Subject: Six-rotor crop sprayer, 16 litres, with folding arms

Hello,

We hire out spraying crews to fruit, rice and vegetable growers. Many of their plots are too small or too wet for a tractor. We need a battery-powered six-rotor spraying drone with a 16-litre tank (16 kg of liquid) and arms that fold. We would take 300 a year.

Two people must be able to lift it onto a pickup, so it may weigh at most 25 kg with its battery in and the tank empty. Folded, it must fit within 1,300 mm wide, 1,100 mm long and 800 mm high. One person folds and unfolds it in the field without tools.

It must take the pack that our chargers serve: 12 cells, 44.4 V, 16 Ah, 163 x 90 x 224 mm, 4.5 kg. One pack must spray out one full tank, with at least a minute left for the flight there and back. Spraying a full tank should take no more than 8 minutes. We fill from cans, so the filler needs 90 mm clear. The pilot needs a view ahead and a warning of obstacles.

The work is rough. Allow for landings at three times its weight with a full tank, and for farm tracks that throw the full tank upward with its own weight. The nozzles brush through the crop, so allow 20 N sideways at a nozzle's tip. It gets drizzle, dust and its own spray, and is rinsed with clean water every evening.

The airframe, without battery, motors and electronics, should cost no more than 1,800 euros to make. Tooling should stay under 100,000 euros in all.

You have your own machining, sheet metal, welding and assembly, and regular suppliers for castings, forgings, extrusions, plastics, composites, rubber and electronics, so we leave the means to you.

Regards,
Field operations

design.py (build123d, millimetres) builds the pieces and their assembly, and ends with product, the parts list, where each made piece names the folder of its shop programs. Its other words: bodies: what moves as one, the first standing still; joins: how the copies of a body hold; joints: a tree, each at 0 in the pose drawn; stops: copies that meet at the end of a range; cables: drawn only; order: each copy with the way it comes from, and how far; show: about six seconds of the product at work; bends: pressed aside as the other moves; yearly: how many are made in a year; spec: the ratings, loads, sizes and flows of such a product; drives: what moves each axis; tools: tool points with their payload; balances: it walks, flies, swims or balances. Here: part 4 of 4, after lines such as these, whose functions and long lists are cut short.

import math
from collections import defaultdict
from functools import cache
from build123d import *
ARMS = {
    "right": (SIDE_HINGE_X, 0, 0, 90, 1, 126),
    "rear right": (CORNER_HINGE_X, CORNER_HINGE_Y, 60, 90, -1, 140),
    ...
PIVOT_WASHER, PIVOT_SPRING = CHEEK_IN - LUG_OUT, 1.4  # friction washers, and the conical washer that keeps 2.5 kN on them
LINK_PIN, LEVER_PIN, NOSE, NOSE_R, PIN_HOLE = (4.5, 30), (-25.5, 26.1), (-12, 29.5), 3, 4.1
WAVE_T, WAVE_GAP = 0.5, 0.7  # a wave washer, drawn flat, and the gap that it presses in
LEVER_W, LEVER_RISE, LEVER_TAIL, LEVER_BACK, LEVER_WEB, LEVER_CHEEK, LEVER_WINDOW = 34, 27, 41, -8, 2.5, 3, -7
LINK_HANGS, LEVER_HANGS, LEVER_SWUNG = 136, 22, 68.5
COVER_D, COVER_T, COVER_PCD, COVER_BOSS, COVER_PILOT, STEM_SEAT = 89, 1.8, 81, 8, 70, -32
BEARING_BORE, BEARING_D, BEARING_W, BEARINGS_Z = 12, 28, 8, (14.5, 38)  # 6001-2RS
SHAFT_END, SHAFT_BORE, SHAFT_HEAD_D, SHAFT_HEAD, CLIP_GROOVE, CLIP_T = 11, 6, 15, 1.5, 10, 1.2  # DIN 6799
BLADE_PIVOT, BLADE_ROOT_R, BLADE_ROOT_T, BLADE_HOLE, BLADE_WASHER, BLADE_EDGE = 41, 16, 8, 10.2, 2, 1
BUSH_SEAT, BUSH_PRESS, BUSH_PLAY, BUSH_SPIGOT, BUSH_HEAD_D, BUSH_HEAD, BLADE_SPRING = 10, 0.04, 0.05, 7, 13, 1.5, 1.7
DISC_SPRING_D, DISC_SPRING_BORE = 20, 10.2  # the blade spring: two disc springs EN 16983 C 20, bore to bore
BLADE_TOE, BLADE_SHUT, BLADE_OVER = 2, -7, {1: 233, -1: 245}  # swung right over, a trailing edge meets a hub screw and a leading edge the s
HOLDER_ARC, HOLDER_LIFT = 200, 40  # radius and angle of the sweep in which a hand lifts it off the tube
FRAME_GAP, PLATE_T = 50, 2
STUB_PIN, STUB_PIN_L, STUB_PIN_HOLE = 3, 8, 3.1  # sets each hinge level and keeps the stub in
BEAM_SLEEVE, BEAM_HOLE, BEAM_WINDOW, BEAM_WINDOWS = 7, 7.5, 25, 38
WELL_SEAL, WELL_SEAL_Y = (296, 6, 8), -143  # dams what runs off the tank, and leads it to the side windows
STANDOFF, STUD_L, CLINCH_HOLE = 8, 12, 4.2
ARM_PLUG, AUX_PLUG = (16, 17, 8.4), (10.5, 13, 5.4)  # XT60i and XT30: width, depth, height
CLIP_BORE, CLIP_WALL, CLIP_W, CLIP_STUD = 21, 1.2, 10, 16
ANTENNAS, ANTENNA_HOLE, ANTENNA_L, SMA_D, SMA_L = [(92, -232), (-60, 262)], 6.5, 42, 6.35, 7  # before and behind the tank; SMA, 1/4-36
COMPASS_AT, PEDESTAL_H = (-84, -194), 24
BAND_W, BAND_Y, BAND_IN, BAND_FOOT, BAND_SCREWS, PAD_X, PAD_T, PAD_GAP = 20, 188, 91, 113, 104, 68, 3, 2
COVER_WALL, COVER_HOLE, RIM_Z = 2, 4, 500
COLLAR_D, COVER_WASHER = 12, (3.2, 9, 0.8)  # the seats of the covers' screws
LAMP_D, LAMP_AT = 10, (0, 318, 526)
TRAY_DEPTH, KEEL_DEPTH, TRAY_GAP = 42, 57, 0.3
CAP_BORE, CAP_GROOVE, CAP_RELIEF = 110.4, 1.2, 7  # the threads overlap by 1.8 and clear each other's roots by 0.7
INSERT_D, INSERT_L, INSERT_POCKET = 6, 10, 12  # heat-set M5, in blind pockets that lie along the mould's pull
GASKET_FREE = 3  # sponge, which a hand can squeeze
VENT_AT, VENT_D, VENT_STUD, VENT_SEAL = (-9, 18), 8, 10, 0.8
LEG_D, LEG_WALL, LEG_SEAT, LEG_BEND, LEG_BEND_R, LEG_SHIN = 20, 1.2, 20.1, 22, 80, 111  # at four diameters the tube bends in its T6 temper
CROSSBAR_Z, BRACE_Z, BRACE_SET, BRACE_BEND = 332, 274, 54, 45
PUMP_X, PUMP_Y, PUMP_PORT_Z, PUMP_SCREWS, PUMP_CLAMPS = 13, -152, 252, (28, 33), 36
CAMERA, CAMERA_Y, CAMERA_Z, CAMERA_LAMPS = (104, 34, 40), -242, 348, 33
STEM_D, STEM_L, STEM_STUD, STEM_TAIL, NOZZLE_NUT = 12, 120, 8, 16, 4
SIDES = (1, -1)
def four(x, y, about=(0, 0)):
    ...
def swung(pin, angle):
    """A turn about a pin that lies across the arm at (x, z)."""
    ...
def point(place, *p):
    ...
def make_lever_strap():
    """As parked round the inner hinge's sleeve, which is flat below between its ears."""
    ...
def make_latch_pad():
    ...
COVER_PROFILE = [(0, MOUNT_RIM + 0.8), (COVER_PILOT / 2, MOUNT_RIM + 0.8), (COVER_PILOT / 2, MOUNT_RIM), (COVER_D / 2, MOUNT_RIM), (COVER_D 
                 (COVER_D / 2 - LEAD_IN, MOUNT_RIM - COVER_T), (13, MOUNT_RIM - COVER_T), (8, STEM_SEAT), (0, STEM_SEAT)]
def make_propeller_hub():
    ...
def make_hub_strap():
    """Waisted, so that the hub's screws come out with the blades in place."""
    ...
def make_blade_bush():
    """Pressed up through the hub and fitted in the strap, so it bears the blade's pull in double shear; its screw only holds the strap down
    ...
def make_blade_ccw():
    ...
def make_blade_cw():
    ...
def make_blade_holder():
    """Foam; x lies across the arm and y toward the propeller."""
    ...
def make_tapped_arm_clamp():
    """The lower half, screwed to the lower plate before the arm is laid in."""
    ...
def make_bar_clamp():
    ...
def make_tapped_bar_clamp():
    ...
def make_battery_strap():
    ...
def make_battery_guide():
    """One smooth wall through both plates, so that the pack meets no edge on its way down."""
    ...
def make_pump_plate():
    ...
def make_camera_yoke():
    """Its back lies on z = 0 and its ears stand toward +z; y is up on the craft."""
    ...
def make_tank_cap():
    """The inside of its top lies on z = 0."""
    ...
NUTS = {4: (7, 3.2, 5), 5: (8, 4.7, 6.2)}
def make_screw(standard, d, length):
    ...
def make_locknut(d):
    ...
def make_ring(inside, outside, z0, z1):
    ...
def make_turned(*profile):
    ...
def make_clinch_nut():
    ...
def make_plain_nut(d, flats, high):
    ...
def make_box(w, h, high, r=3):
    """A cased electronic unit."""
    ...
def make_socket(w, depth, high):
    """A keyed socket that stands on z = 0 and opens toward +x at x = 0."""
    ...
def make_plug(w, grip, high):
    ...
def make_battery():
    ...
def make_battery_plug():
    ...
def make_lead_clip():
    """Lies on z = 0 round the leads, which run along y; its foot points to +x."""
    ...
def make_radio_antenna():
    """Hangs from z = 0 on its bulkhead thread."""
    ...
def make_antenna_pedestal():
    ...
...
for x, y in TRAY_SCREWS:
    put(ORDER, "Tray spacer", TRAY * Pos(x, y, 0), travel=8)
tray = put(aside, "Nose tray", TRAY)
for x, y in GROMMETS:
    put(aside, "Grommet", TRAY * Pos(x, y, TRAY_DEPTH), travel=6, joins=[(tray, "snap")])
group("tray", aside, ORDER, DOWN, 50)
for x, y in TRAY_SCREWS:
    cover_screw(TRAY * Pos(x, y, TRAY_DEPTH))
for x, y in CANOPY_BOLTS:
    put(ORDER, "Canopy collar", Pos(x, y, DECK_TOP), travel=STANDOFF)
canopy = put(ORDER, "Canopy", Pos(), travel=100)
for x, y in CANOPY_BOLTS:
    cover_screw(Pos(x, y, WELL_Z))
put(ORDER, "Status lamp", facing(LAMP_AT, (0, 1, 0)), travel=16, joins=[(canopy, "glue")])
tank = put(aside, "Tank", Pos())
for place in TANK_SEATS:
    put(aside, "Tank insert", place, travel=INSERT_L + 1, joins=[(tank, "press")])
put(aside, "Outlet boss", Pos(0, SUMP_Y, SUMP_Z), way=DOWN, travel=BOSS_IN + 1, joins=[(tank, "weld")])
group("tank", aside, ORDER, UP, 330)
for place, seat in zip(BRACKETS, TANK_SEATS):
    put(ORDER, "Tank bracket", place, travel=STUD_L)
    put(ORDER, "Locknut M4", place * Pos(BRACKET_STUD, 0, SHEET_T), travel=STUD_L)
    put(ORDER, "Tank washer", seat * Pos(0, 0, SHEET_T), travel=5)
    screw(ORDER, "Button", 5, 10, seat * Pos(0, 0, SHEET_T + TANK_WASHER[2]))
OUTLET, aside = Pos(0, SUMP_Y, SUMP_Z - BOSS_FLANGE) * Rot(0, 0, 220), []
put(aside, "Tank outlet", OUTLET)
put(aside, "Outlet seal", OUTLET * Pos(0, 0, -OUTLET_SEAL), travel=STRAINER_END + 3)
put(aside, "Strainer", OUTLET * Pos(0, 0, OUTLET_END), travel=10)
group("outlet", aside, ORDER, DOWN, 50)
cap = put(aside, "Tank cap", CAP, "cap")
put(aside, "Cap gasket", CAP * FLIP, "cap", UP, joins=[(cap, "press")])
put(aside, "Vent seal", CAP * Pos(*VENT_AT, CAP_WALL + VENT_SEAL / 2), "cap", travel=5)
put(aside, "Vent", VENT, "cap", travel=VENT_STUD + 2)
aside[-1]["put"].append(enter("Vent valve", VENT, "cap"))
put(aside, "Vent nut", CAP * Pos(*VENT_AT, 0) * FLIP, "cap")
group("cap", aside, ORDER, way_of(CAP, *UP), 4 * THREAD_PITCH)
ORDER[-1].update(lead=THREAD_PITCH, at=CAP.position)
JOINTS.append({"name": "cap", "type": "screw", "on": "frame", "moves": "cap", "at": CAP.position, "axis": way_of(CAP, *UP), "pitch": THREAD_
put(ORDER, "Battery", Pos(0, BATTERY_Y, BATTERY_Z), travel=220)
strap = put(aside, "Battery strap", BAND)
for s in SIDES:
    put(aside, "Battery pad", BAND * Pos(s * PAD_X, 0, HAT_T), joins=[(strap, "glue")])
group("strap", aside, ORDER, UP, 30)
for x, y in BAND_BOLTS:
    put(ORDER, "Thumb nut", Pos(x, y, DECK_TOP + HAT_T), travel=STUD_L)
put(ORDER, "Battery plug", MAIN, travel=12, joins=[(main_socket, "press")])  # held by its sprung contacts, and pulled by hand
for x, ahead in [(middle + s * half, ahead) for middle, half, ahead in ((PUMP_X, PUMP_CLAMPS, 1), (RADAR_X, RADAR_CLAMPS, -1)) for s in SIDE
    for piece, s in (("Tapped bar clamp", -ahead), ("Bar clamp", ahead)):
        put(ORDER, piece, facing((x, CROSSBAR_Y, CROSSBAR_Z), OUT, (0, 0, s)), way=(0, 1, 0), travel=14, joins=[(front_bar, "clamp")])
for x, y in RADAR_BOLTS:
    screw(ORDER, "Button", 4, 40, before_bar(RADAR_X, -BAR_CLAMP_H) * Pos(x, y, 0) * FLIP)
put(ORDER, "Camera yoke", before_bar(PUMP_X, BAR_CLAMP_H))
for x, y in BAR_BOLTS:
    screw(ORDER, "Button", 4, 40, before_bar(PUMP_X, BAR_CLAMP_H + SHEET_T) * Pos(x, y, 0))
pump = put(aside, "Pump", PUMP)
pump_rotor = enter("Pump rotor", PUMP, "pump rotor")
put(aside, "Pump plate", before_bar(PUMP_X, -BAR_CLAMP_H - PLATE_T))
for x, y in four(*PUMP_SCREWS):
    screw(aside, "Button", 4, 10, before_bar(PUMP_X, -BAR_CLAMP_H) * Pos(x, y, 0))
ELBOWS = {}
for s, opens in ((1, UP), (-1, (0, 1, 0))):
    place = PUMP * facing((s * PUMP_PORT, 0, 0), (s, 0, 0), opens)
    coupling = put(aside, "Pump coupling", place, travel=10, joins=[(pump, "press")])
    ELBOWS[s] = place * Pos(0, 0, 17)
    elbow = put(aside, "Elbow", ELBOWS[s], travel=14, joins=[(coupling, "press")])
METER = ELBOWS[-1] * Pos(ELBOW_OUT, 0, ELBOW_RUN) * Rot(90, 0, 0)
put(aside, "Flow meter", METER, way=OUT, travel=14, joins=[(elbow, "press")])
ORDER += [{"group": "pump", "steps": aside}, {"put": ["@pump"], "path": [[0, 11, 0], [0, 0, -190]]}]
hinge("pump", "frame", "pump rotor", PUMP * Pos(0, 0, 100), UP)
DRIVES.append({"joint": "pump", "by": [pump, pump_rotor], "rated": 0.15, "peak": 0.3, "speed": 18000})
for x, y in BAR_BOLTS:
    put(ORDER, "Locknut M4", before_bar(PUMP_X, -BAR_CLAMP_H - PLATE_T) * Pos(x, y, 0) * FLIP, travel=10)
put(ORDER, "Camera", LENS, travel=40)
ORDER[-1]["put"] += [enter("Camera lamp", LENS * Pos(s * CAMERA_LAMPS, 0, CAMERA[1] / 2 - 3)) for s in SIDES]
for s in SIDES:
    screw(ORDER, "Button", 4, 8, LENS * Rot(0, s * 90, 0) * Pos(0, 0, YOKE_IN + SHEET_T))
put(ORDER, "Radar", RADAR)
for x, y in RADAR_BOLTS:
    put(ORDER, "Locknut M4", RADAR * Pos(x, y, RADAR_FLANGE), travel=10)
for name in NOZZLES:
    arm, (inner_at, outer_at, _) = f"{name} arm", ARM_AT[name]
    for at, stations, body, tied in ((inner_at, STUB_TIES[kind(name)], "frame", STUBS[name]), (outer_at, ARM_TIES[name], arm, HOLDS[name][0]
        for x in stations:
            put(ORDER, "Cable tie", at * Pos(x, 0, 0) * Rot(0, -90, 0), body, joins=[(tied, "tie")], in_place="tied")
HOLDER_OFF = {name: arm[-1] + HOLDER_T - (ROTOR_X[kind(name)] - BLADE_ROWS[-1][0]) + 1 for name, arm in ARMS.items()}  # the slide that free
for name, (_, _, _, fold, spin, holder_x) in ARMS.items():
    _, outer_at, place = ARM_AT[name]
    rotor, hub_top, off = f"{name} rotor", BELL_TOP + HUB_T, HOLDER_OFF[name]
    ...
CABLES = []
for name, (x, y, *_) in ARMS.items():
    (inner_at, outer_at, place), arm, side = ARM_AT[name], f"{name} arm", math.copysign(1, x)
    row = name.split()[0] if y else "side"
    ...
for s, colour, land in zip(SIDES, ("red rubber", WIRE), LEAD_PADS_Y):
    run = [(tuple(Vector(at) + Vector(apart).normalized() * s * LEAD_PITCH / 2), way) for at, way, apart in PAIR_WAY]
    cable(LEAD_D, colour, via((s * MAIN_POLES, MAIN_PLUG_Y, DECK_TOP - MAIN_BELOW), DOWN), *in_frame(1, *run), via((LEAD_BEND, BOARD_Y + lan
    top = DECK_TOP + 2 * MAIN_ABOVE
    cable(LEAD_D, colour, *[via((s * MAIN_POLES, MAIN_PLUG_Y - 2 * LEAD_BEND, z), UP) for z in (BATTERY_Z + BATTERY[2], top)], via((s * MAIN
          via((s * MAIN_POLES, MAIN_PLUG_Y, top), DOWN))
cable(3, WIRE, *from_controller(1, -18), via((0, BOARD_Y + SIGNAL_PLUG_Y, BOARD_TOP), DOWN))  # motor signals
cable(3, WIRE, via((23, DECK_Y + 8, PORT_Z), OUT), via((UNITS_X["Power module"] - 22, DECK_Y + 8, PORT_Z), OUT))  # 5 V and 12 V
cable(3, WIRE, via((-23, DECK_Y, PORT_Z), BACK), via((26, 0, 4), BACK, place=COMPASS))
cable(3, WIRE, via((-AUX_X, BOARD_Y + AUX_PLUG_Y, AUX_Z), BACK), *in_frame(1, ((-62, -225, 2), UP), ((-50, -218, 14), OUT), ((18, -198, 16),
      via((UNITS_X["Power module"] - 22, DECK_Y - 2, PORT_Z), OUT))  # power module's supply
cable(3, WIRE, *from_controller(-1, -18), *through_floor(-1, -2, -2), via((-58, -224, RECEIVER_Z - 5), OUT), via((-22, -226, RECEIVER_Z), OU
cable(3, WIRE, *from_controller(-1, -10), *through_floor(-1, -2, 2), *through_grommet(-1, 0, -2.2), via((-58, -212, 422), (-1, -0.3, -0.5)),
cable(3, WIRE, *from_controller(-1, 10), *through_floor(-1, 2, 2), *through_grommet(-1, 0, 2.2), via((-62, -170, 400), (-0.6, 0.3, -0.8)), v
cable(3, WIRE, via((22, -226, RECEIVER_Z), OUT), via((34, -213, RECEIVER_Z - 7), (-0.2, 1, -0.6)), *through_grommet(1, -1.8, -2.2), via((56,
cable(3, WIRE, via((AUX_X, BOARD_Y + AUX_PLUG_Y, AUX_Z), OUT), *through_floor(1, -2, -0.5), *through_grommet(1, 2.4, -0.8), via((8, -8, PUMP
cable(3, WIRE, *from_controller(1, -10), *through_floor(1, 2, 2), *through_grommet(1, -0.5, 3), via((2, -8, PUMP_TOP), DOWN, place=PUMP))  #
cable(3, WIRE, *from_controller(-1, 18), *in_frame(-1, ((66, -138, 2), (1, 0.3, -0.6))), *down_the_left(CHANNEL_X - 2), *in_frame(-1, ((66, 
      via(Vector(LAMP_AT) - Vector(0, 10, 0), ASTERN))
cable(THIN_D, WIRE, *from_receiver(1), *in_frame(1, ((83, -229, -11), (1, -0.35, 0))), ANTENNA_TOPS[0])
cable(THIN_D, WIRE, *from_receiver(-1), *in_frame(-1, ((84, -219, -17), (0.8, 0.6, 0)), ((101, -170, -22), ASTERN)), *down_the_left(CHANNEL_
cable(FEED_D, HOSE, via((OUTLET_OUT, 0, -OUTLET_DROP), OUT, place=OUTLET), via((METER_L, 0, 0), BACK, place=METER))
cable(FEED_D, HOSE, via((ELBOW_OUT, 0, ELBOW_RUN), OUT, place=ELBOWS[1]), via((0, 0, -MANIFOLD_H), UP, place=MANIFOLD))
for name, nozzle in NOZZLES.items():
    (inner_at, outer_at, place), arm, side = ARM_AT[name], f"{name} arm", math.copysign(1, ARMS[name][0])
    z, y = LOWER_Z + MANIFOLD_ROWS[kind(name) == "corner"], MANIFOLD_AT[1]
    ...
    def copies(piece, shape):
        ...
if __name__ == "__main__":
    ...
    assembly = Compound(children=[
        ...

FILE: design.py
        *copies("Strainer", make_strainer()),  # Strainer
        *copies("Tank cap", make_tank_cap()),  # Tank cap
        *copies("Vent", make_vent()),  # Vent
        *copies("Vent valve", make_vent_valve()),  # Vent valve
        *copies("Vent nut", make_plain_nut(6, 13, 5)),  # Vent nut
        *copies("Battery", make_battery()),  # Battery
        *copies("Battery strap", make_battery_strap()),  # Battery strap
        *copies("Battery pad", make_battery_pad()),  # Battery pad
        *copies("Battery plug", make_battery_plug()),  # Battery plug
        *copies("Tapped bar clamp", make_tapped_bar_clamp()),  # Tapped bar clamp
        *copies("Bar clamp", make_bar_clamp()),  # Bar clamp
        *copies("Camera yoke", make_camera_yoke()),  # Camera yoke
        *copies("Pump", make_pump()),  # Pump
        *copies("Pump rotor", make_pump_rotor()),  # Pump rotor
        *copies("Pump plate", make_pump_plate()),  # Pump plate
        *copies("Pump coupling", make_pump_coupling()),  # Pump coupling
        *copies("Elbow", make_elbow()),  # Elbow
        *copies("Flow meter", make_flow_meter()),  # Flow meter
        *copies("Camera", make_camera()),  # Camera
        *copies("Radar", make_radar()),  # Radar
        *copies("Cable tie", make_cable_tie()),  # Cable tie
        *copies("Propeller hub", make_propeller_hub()),  # Propeller hub
        *copies("Blade bush", make_blade_bush()),  # Blade bush
        *copies("Blade CCW", make_blade_ccw()),  # Blade CCW
        *copies("Hub strap", make_hub_strap()),  # Hub strap
        *copies("Blade holder", make_blade_holder()),  # Blade holder
        *copies("Blade CW", make_blade_cw()),  # Blade CW
        *copies("Tapped arm clamp", make_tapped_arm_clamp()),  # Tapped arm clamp
        *copies("Latch pad", make_latch_pad()),  # Latch pad
        *copies("Lever strap", make_lever_strap()),  # Lever strap
        *copies("Battery guide", make_battery_guide()),  # Battery guide
        *copies("Lead clip", make_lead_clip()),  # Lead clip
        *copies("Well seal", make_well_seal()),  # Well seal
        *copies("Outlet boss", make_outlet_boss()),  # Outlet boss
        *copies("Arm lamp", make_arm_lamp()),  # Arm lamp
        *copies("Radio antenna", make_radio_antenna()),  # Radio antenna
        *copies("Antenna pedestal", make_antenna_pedestal()),  # Antenna pedestal
        *copies("Antenna nut", make_plain_nut(SMA_D, 8, 2)),  # Antenna nut
        *copies("Nozzle nut", make_plain_nut(STEM_STUD, 13, NOZZLE_NUT)),  # Nozzle nut
        *copies("Stub pin", make_ring(1.8, STUB_PIN + 0.04, 0, STUB_PIN_L)),  # Stub pin
        *copies("Pivot spring", make_ring(5.3, 11, 0, PIVOT_SPRING)),  # Pivot spring
        *copies("Canopy collar", make_ring(4.3, COLLAR_D, 0, STANDOFF - PLATE_T)),  # Canopy collar
        *copies("Cover washer", make_ring(*COVER_WASHER[:2], 0, COVER_WASHER[2])),  # Cover washer
        *copies("Skid plug", make_turned((0, -12), (LEG_D / 2 - LEG_WALL - 0.5, -12), (LEG_D / 2 - LEG_WALL + 0.3, -10), (LEG_D / 2 - LEG_WALL + 0.3, 0), (LEG_D / 2, 0), (LEG_D / 2, 4, 2), (0, 4))),  # Skid plug
        *copies("Locknut M4", make_locknut(4)),  # Locknut M4
        *copies("Clinch nut M3", make_clinch_nut()),  # Clinch nut M3
        *copies("Standoff", make_ring(3, CLINCH_HOLE, 0, STANDOFF)),  # Standoff
        *copies("Receiver", make_box(44, 32, 14)),  # Receiver
        *copies("Arm socket", make_socket(*ARM_PLUG)),  # Arm socket
        *copies("Auxiliary socket", make_socket(*AUX_PLUG)),  # Auxiliary socket
        *copies("Beam sleeve", make_beam_sleeve()),  # Beam sleeve
        *copies("Pivot washer", make_ring(5.3, 10, 0, PIVOT_WASHER)),  # Pivot washer
        *copies("Locknut M5", make_locknut(5)),  # Locknut M5
        *copies("Lever washer", make_ring(4.3, 9, 0, WAVE_T)),  # Lever washer
        *copies("Lever pin", make_ring(2.4, 4.04, 2 - LEVER_W, 0)),  # Lever pin
        *copies("Bearing outer ring", make_ring(17.7, BEARING_D, 0, BEARING_W)),  # Bearing outer ring
        *copies("Bearing inner ring", make_ring(BEARING_BORE, 17.1, 0, BEARING_W)),  # Bearing inner ring
        *copies("Arm plug", make_plug(*ARM_PLUG)),  # Arm plug
        *copies("Auxiliary plug", make_plug(*AUX_PLUG)),  # Auxiliary plug
        *copies("Clinch stud", make_turned((0, 0), (2, 0), (2, STUD_L), (0, STUD_L))),  # Clinch stud
        *copies("Flight controller", make_box(46, 64, 18)),  # Flight controller
        *copies("Power module", make_box(44, 42, 16)),  # Power module
        *copies("Satellite antenna", make_turned((0, 0), (26, 0), (26, 14, 6), (0, 14))),  # Satellite antenna
        *copies("Tray spacer", make_spacer()),  # Tray spacer
        *copies("Status lamp", make_turned((0, -10), (LAMP_D / 2 - 0.1, -10), (LAMP_D / 2 - 0.1, 4, 3), (0, 4))),  # Status lamp
        *copies("Outlet seal", make_ring(OUTLET_THREAD, 33, 0, 2)),  # Outlet seal
        *copies("Cap gasket", make_ring(100, CAP_BORE, 0, GASKET_FREE)),  # Cap gasket
        *copies("Vent seal", make_o_ring(VENT_D, 1)),  # Vent seal

        *copies("Thumb nut", make_turned((2, 0), (4, 0), (4, 5.2), (8, 5.2), (8, 9.2), (2, 9.2))),  # Thumb nut
        *copies("Camera lamp", make_turned((0, 0), (11, 0), (11, 4, 2), (0, 5))),  # Camera lamp
        *copies("Blade spring", make_ring(DISC_SPRING_BORE, DISC_SPRING_D, 0, BLADE_SPRING)),  # Blade spring
        *copies("Blade washer", make_ring(10.5, 20, 0, BLADE_WASHER)),  # Blade washer
        *copies("Button screw M4x35", make_screw("ISO7380", 4, 35)),  # Button screw M4x35
        *copies("Cap screw M4x12", make_screw("ISO4762", 4, 12)),  # Cap screw M4x12
        *copies("Button screw M3x8", make_screw("ISO7380", 3, 8)),  # Button screw M3x8
        *copies("Button screw M4x10", make_screw("ISO7380", 4, 10)),  # Button screw M4x10
        *copies("Button screw M5x60", make_screw("ISO7380", 5, 60)),  # Button screw M5x60
        *copies("Button screw M4x45", make_screw("ISO7380", 4, 45)),  # Button screw M4x45
        *copies("Button screw M4x8", make_screw("ISO7380", 4, 8)),  # Button screw M4x8
        *copies("Cap screw M3x12", make_screw("ISO4762", 3, 12)),  # Cap screw M3x12
        *copies("Cap screw M4x16", make_screw("ISO4762", 4, 16)),  # Cap screw M4x16
        *copies("Cap screw M4x20", make_screw("ISO4762", 4, 20)),  # Cap screw M4x20
        *copies("Button screw M5x10", make_screw("ISO7380", 5, 10)),  # Button screw M5x10
        *copies("Button screw M4x40", make_screw("ISO7380", 4, 40)),  # Button screw M4x40
    ])

ALUMINIUM, BLACK, GREY, YELLOW, PLASTIC = "aluminium 6061-T6", "#17181c anodised aluminium", "#77838c anodised aluminium", "#e6de1e plastic", "#15161a plastic"
MADE = {
    **dict.fromkeys(["Inner hinge", "Outer hinge", "Link", "Lever"], (ALUMINIUM, GREY)),
    **dict.fromkeys(["Side stub", "Corner stub", "Side tube", "Corner tube", "Mount cover", "Motor base", "Motor bell", "Propeller hub", "Hub strap", "Nozzle stem", "Arm clamp", "Tapped arm clamp", "Bar clamp",
                     "Tapped bar clamp", "Side beam", "Saddle nut", "Leg socket", "Lower plate", "Upper plate", "Electronics deck", "Pump plate"], (ALUMINIUM, BLACK)),
    **dict.fromkeys(["Leg", "Side brace", "Crossbar", "Skid"], ("aluminium 6063-T6", BLACK)),
    **dict.fromkeys(["Battery cage", "Battery strap", "Camera yoke", "Tank bracket"], ("aluminium 5052-H32", BLACK)),
    **dict.fromkeys(["Blade CCW", "Blade CW"], ("PBT-GF30", PLASTIC)),
    "Tee": ("PA6-GF30", PLASTIC),
    "Latch pad": ("rubber NBR", "black rubber"),  # 90 Shore A
    "Battery guide": ("PP", PLASTIC),
    **dict.fromkeys(["Canopy", "Nose tray"], ("ASA", YELLOW)),
    "Motor mount": ("aluminium A380", "#17181c paint"),
    **dict.fromkeys(["Motor shaft", "Blade bush"], ("stainless steel 303", "stainless steel")),
    "Blade holder": ("foam", "black foam"),
    "Tank": ("HDPE", "#e4e7e8 plastic"),
    "Tank cap": ("PP", "#1482d2 plastic"),
    "Distribution board": ("FR4", "black plastic"),
}


def thread(male, d, pitch, start, end):
    return {"male": male, "d": d, "pitch": pitch, "from": start, "to": end}


def unit(name, finish, material, grams, *threads):
    return {"bought": name, "finish": finish, "material": material, "grams": grams, **({"threads": list(threads)} if threads else {})}


PUMP_UNIT, CAMERA_UNIT = "brushless motor 48 V 60 W with driver and diaphragm pump head, 5 L/min, 5 bar", "camera 12 V 5 W with two LED lamps"
MOTOR_UNIT = "frameless outrunner motor 83 x 18, 36 slots, 42 poles, 100 rpm/V, 48 V 2700 W"
NOZZLE_UNIT, VENT_UNIT = "flat-fan spray nozzle 110-015 with drip-stop valve", "tank breather valve with elbow"
SPACER_THREADS = [thread(False, 4, 0.7, [0, 0, z], [0, 0, z + s * STUD_L]) for z, s in ((0, 1), (FRAME_GAP, -1))]
SMA_PITCH = 0.706
BOUGHT = {
    **{piece: {"bought": size, "finish": "stainless steel"} for piece, size in SCREWS.items()},
    **{f"Locknut M{d}": {"bought": f"ISO10511 M{d}", "finish": "blackened steel"} for d in NUTS},
    "Clinch nut M3": {"bought": "CLINCH M3"},
    "Nozzle nut": {"bought": f"ISO4035 M{STEM_STUD}", "finish": "stainless steel"},
    "Standoff": {"bought": f"STANDOFF M3x{STANDOFF}"},
    "Pivot washer": unit(f"phenolic friction washer 5.3 x 10 x {PIVOT_WASHER}", "#3a2a1e plastic", "phenolic laminate", 0.1),
    "Pivot spring": unit("conical spring washer DIN 6796 M5, 1.55 high when free", "blackened steel", "spring steel", 0.7),
    "Cover washer": unit("wide washer ISO 7093 M3", "stainless steel", "stainless steel 304", 0.3),
    "Canopy collar": unit(f"nylon spacer 4.3 x {COLLAR_D} x {STANDOFF - PLATE_T}", PLASTIC, "PA6", 0.7),
    "Stub pin": unit(f"slotted spring pin ISO 8752 {STUB_PIN} x {STUB_PIN_L}", "stainless steel", "stainless steel 304", 0.3),
    "Lead clip": unit(f"nylon P-clip {CLIP_BORE} mm", PLASTIC, "PA6", 1.5),
    "Well seal": unit("self-adhesive closed-cell EPDM foam strip {1} x {2}, {0} long".format(*WELL_SEAL), "black foam", "foam", 2),
    "Blade washer": {"bought": "NYLON M10", "finish": PLASTIC},
    "Blade spring": unit(f"two disc springs EN 16983 C {DISC_SPRING_D} x {DISC_SPRING_BORE} x 0.5 in series, free length 2.3, 195 N at {BLADE_SPRING}", "stainless steel", "stainless steel 304", 1.8),
    "Lever washer": {"bought": "DIN137 M4", "finish": "stainless steel"},
    "Clinch stud": {"bought": f"STUD M4x{STUD_L}"},
    "Thumb nut": {"bought": "DIN466 M4", "finish": "stainless steel"},
    "Vent seal": {"bought": f"ORING {VENT_D}x1", "material": "rubber EPDM"},
    "Bearing outer ring": {"bought": "BEARING 6001", "grams": 14},  # 21 g a bearing
    "Bearing inner ring": {"bought": "BEARING 6001", "grams": 7},
    "Lever pin": unit(f"slotted spring pin ISO 8752 4 x {LEVER_W - 2}", "stainless steel", "stainless steel 304", 2),
    "Beam sleeve": unit(f"round spacer M4 x {FRAME_GAP}, {BEAM_SLEEVE} across, female at both ends", "aluminium", ALUMINIUM, 4, *SPACER_THREADS),
    "Frame post": unit(f"hexagon spacer M4 x {FRAME_GAP}, female at both ends", "aluminium", ALUMINIUM, 5, *SPACER_THREADS),
    "Stub bush": unit("tube end bush 40 x 1", "black rubber", "rubber EPDM", 3),
    "Battery pad": unit(f"self-adhesive foam pad {BAND_W} x {BAND_W} x {PAD_T}", "black foam", "foam", 0.2),
    "Shaft clip": {"bought": f"DIN6799 {CLIP_GROOVE}"},
    "Stator": unit(MOTOR_UNIT, "copper", "electrical steel M270-35A", 330),
    "Magnet ring": unit(MOTOR_UNIT, "blackened steel", "mild steel S235", 165),
    "Motor controller": unit("potted field-oriented motor controller 48 V 80 A", PLASTIC, "PBT-GF30", 85),
    "Battery": unit("hard-cased lithium battery 12S 44.4 V 16 Ah 25C with protection board and thermistor", "#4b4f55 plastic", "PC-ABS", 4500),
    "Battery socket": unit("anti-spark panel socket QS12 250 A, 400 A peak", PLASTIC, "PA6", 40),
    "Battery plug": unit("anti-spark plug QS12 250 A, 400 A peak", PLASTIC, "PA6", 36),
    "Arm socket": unit("board socket XT60i 60 A with signal pin", "#e8b400 plastic", "PA6", 5),
    "Arm plug": unit("cable plug XT60i 60 A with signal pin", "#e8b400 plastic", "PA6", 4),
    "Auxiliary socket": unit("board socket XT30 15 A", "#e8b400 plastic", "PA6", 2),
    "Auxiliary plug": unit("cable plug XT30 15 A", "#e8b400 plastic", "PA6", 1),
    "Flight controller": unit("flight controller 5 V 3 W with inertial sensors and barometer", "aluminium", ALUMINIUM, 87),
    "Power module": unit("power module 48 V to 12 V and 5 V, 30 W", BLACK, ALUMINIUM, 41),
    "Satellite antenna": unit("satellite antenna with compass 5 V 0.5 W", PLASTIC, "ABS", 40),
    "Antenna pedestal": unit(f"self-adhesive satellite antenna pedestal {PEDESTAL_H} mm", PLASTIC, "PA6", 5),
    "Receiver": unit("radio control receiver and video transmitter 12 V 3 W with two antenna ports", PLASTIC, "ABS", 20),
    "Radio antenna": unit("2.4 GHz stub antenna on an SMA bulkhead", "black rubber", "ABS", 7, thread(True, SMA_D, SMA_PITCH, [0, 0, 0], [0, 0, SMA_L])),
    "Antenna nut": unit("SMA bulkhead nut", "brass", "brass C360", 0.5, thread(False, SMA_D, SMA_PITCH, [0, 0, 0], [0, 0, 2])),
    "Arm lamp": unit("sealed LED arm lamp 5 V 1 W", "clear", "PC", 4),
    "Status lamp": unit("status lamp 5 V 0.5 W", "clear", "PC", 3),
    "Camera": unit(CAMERA_UNIT, PLASTIC, "ABS", 95, *[thread(False, 4, 0.7, [s * CAMERA[0] / 2, 0, 0], [s * (CAMERA[0] / 2 - 9), 0, 0]) for s in SIDES]),
    "Camera lamp": unit(CAMERA_UNIT, "#f2f0e6 plastic", "PC", 3),
    "Radar": unit("sealed 24 GHz obstacle radar 12 V 2 W", "#1c2130 plastic", "PBT-GF30", 90),
    "Pump": unit(PUMP_UNIT, PLASTIC, "PP", 330, *[thread(False, 4, 0.7, [x, PUMP_FEET, z], [x, PUMP_FEET + 12, z]) for x, z in four(*PUMP_SCREWS, (0, CROSSBAR_Z - PUMP_PORT_Z))]),
    "Pump rotor": unit(PUMP_UNIT, "steel", "steel C45", 110),
    "Pump coupling": unit("push-fit pump coupling 12 mm", "#1f8fe8 plastic", "acetal (POM)", 8),
    "Elbow": unit("push-fit stem elbow 12 mm", PLASTIC, "acetal (POM)", 11),
    "Flow meter": unit("turbine flow meter 5 V, 0.3 to 6 L/min", PLASTIC, "acetal (POM)", 28),
    "Outlet boss": unit("spin-weld tank boss M24 x 1.5", "#e4e7e8 plastic", "HDPE", 6, thread(False, OUTLET_THREAD, 1.5, [0, 0, -BOSS_FLANGE], [0, 0, BOSS_IN])),
    "Tank outlet": unit("screw-in swivel elbow M24 x 1.5 for 12 mm hose", PLASTIC, "PP", 14, thread(True, OUTLET_THREAD, 1.5, [0, 0, 0], [0, 0, OUTLET_END]),
                        thread(True, STRAINER_THREAD, 1.5, [0, 0, OUTLET_END], [0, 0, STRAINER_END])),
    "Strainer": unit("screw-on tank strainer M16 x 1.5", PLASTIC, "PP", 4, thread(False, STRAINER_THREAD, 1.5, [0, 0, 0], [0, 0, STRAINER_END - OUTLET_END + 1])),
    "Outlet seal": unit("EPDM sealing washer 24 x 33 x 2", "black rubber", "rubber EPDM", 1),
    "Manifold": unit("push-fit manifold 12 mm to 4 x 8 mm", PLASTIC, "acetal (POM)", 24),
    "Nozzle body": unit(NOZZLE_UNIT, PLASTIC, "acetal (POM)", 24, thread(False, STEM_STUD, 1.25, [0, 0, 0], [0, 0, -10])),
    "Nozzle cap": unit(NOZZLE_UNIT, "#12a06e plastic", "acetal (POM)", 10),
    "Vent": unit(VENT_UNIT, "#c6c8cb plastic", "PP", 4, thread(True, 6, 1, [0, 0, -1.4], [0, 0, -VENT_STUD])),
    "Vent valve": unit(VENT_UNIT, "#eef0ee plastic", "PP", 5),
    "Vent nut": unit("plastic backnut M6", "#b9bcc0 plastic", "PP", 1, thread(False, 6, 1, [0, 0, 0], [0, 0, 5])),
    "Throat bush": unit("split cable bush 22 for two cables, 11 and 2", "black rubber", "rubber EPDM", 2),
    "Cap gasket": unit("closed-cell EPDM foam gasket 110 x 100 x 3", "black foam", "foam", 1),
    "Tank insert": {"bought": f"INSERT M5x{INSERT_L}"},
    "Tank washer": unit("wide washer ISO 7093 M5", "stainless steel", "stainless steel 304", 1.5),
    "Tray spacer": unit("round spacer M3 x 40, 8 across, male and female", "aluminium", ALUMINIUM, 5, thread(True, 3, 0.5, [0, 0, 0], [0, 0, -6]),
                        thread(False, 3, 0.5, [0, 0, TRAY_DEPTH - COVER_WALL], [0, 0, TRAY_DEPTH - COVER_WALL - 9])),
    "Grommet": unit("grommet 10 x 14", "black rubber", "rubber EPDM", 1),
    "Skid plug": unit("rubber tube end plug 20 mm", "black rubber", "rubber EPDM", 4),
    "Cable tie": {**unit("cable tie 3.6 x 200", PLASTIC, "PA6", 1), "flexible": True},
    "Lever strap": {**unit("hook-and-loop cinch strap 10 x 250", PLASTIC, "PA6", 3), "flexible": True},
}
PIECES = {piece: {"folder": piece.lower().replace(" ", "_"), "material": material, "finish": finish} for piece, (material, finish) in MADE.items()} | BOUGHT
PIECES["Nozzle stem"]["threads"] = [thread(True, STEM_STUD, 1.25, [0, 0, z], [0, 0, z + length]) for z, length in ((0, STEM_STUD), (-STEM_L, -STEM_TAIL))]
PIECES["Mount cover"]["threads"] = [thread(False, STEM_STUD, 1.25, [0, 0, STEM_SEAT], [0, 0, COVER_PROFILE[0][1]])]


def every(part, value):
    return {f"{name} {part}": value(name) if callable(value) else value for name in ARMS}


def latch(lever):
    """Link and lever as they stand while the nose slides into its slot; lever: degrees from closed."""
    reach = point(swung(LEVER_PIN, lever), NOSE[0], 0, NOSE[1]) - Vector(LINK_PIN[0], 0, LINK_PIN[1])
    link = math.degrees(math.asin((NOSE[1] - LINK_PIN[1]) / reach.length) - math.asin(reach.Z / reach.length))
    return every("link", round(link, 1) - LINK_HANGS) | every("lever", lambda name: lever - HOLDS[name][1])


SHOW = [
    {"move": every("fold", lambda name: -ARMS[name][3]), "seconds": 1.4},
    {"move": latch(50), "seconds": 0.6},
    *[{"move": latch(lever), "seconds": 0.15} for lever in (30, 15, 0)],
    {"move": every("holder.slide", HOLDER_OFF.get), "seconds": 0.4},
    {"move": every("holder.turn", HOLDER_LIFT), "seconds": 0.3},
    {"move": every("blade A", 90 + BLADE_TOE) | every("blade B", 90 + BLADE_TOE), "seconds": 0.9},
    {"move": every("rotor", 1440) | {"pump": 1440}, "seconds": 2.2, "steady": True},
]

HEAD, SPRAY_BAR = 0.05, 3  # the tank is vented, so it bears only the depth of its liquid
FLOWS = [
    {"of": "water", "bar": HEAD, "in": point(OUTLET, 0, 0, 60), "out": point(OUTLET, OUTLET_OUT - 2, 0, -OUTLET_DROP), "bore": 4},
    {"of": "water", "bar": SPRAY_BAR, "in": point(METER, METER_L - 2, 0, 0), "out": point(ELBOWS[1], ELBOW_OUT - 2, 0, ELBOW_RUN), "bore": 6},
    {"of": "water", "bar": SPRAY_BAR, "in": point(NOZZLES["right"], NOZZLE_BARB[0] + 2, 0, NOZZLE_BARB[2]), "out": point(NOZZLES["right"], 0, 0, -NOZZLE_L - 23), "bore": 1},
]

product = {
    "name": "Six-rotor crop sprayer, 16 litres, with folding arms",
    "yearly": 300,
    "pieces": PIECES,
    "bodies": dict(BODIES),
    "joins": JOINS,
    "joints": JOINTS,
    "stops": STOPS,
    "bends": BENDS,
    "drives": DRIVES,
    "tools": [{"on": tank, "at": [0, 0, 448], "payload_kg": 16}],
    "balances": True,
    "cables": CABLES,
    "order": ORDER,
    "show": SHOW,
    "spec": {"grams": 20000, "volts": 44.4, "loads": [{"in": tank, "bar": HEAD}, {"in": cap, "bar": HEAD}], "flows": FLOWS},
}
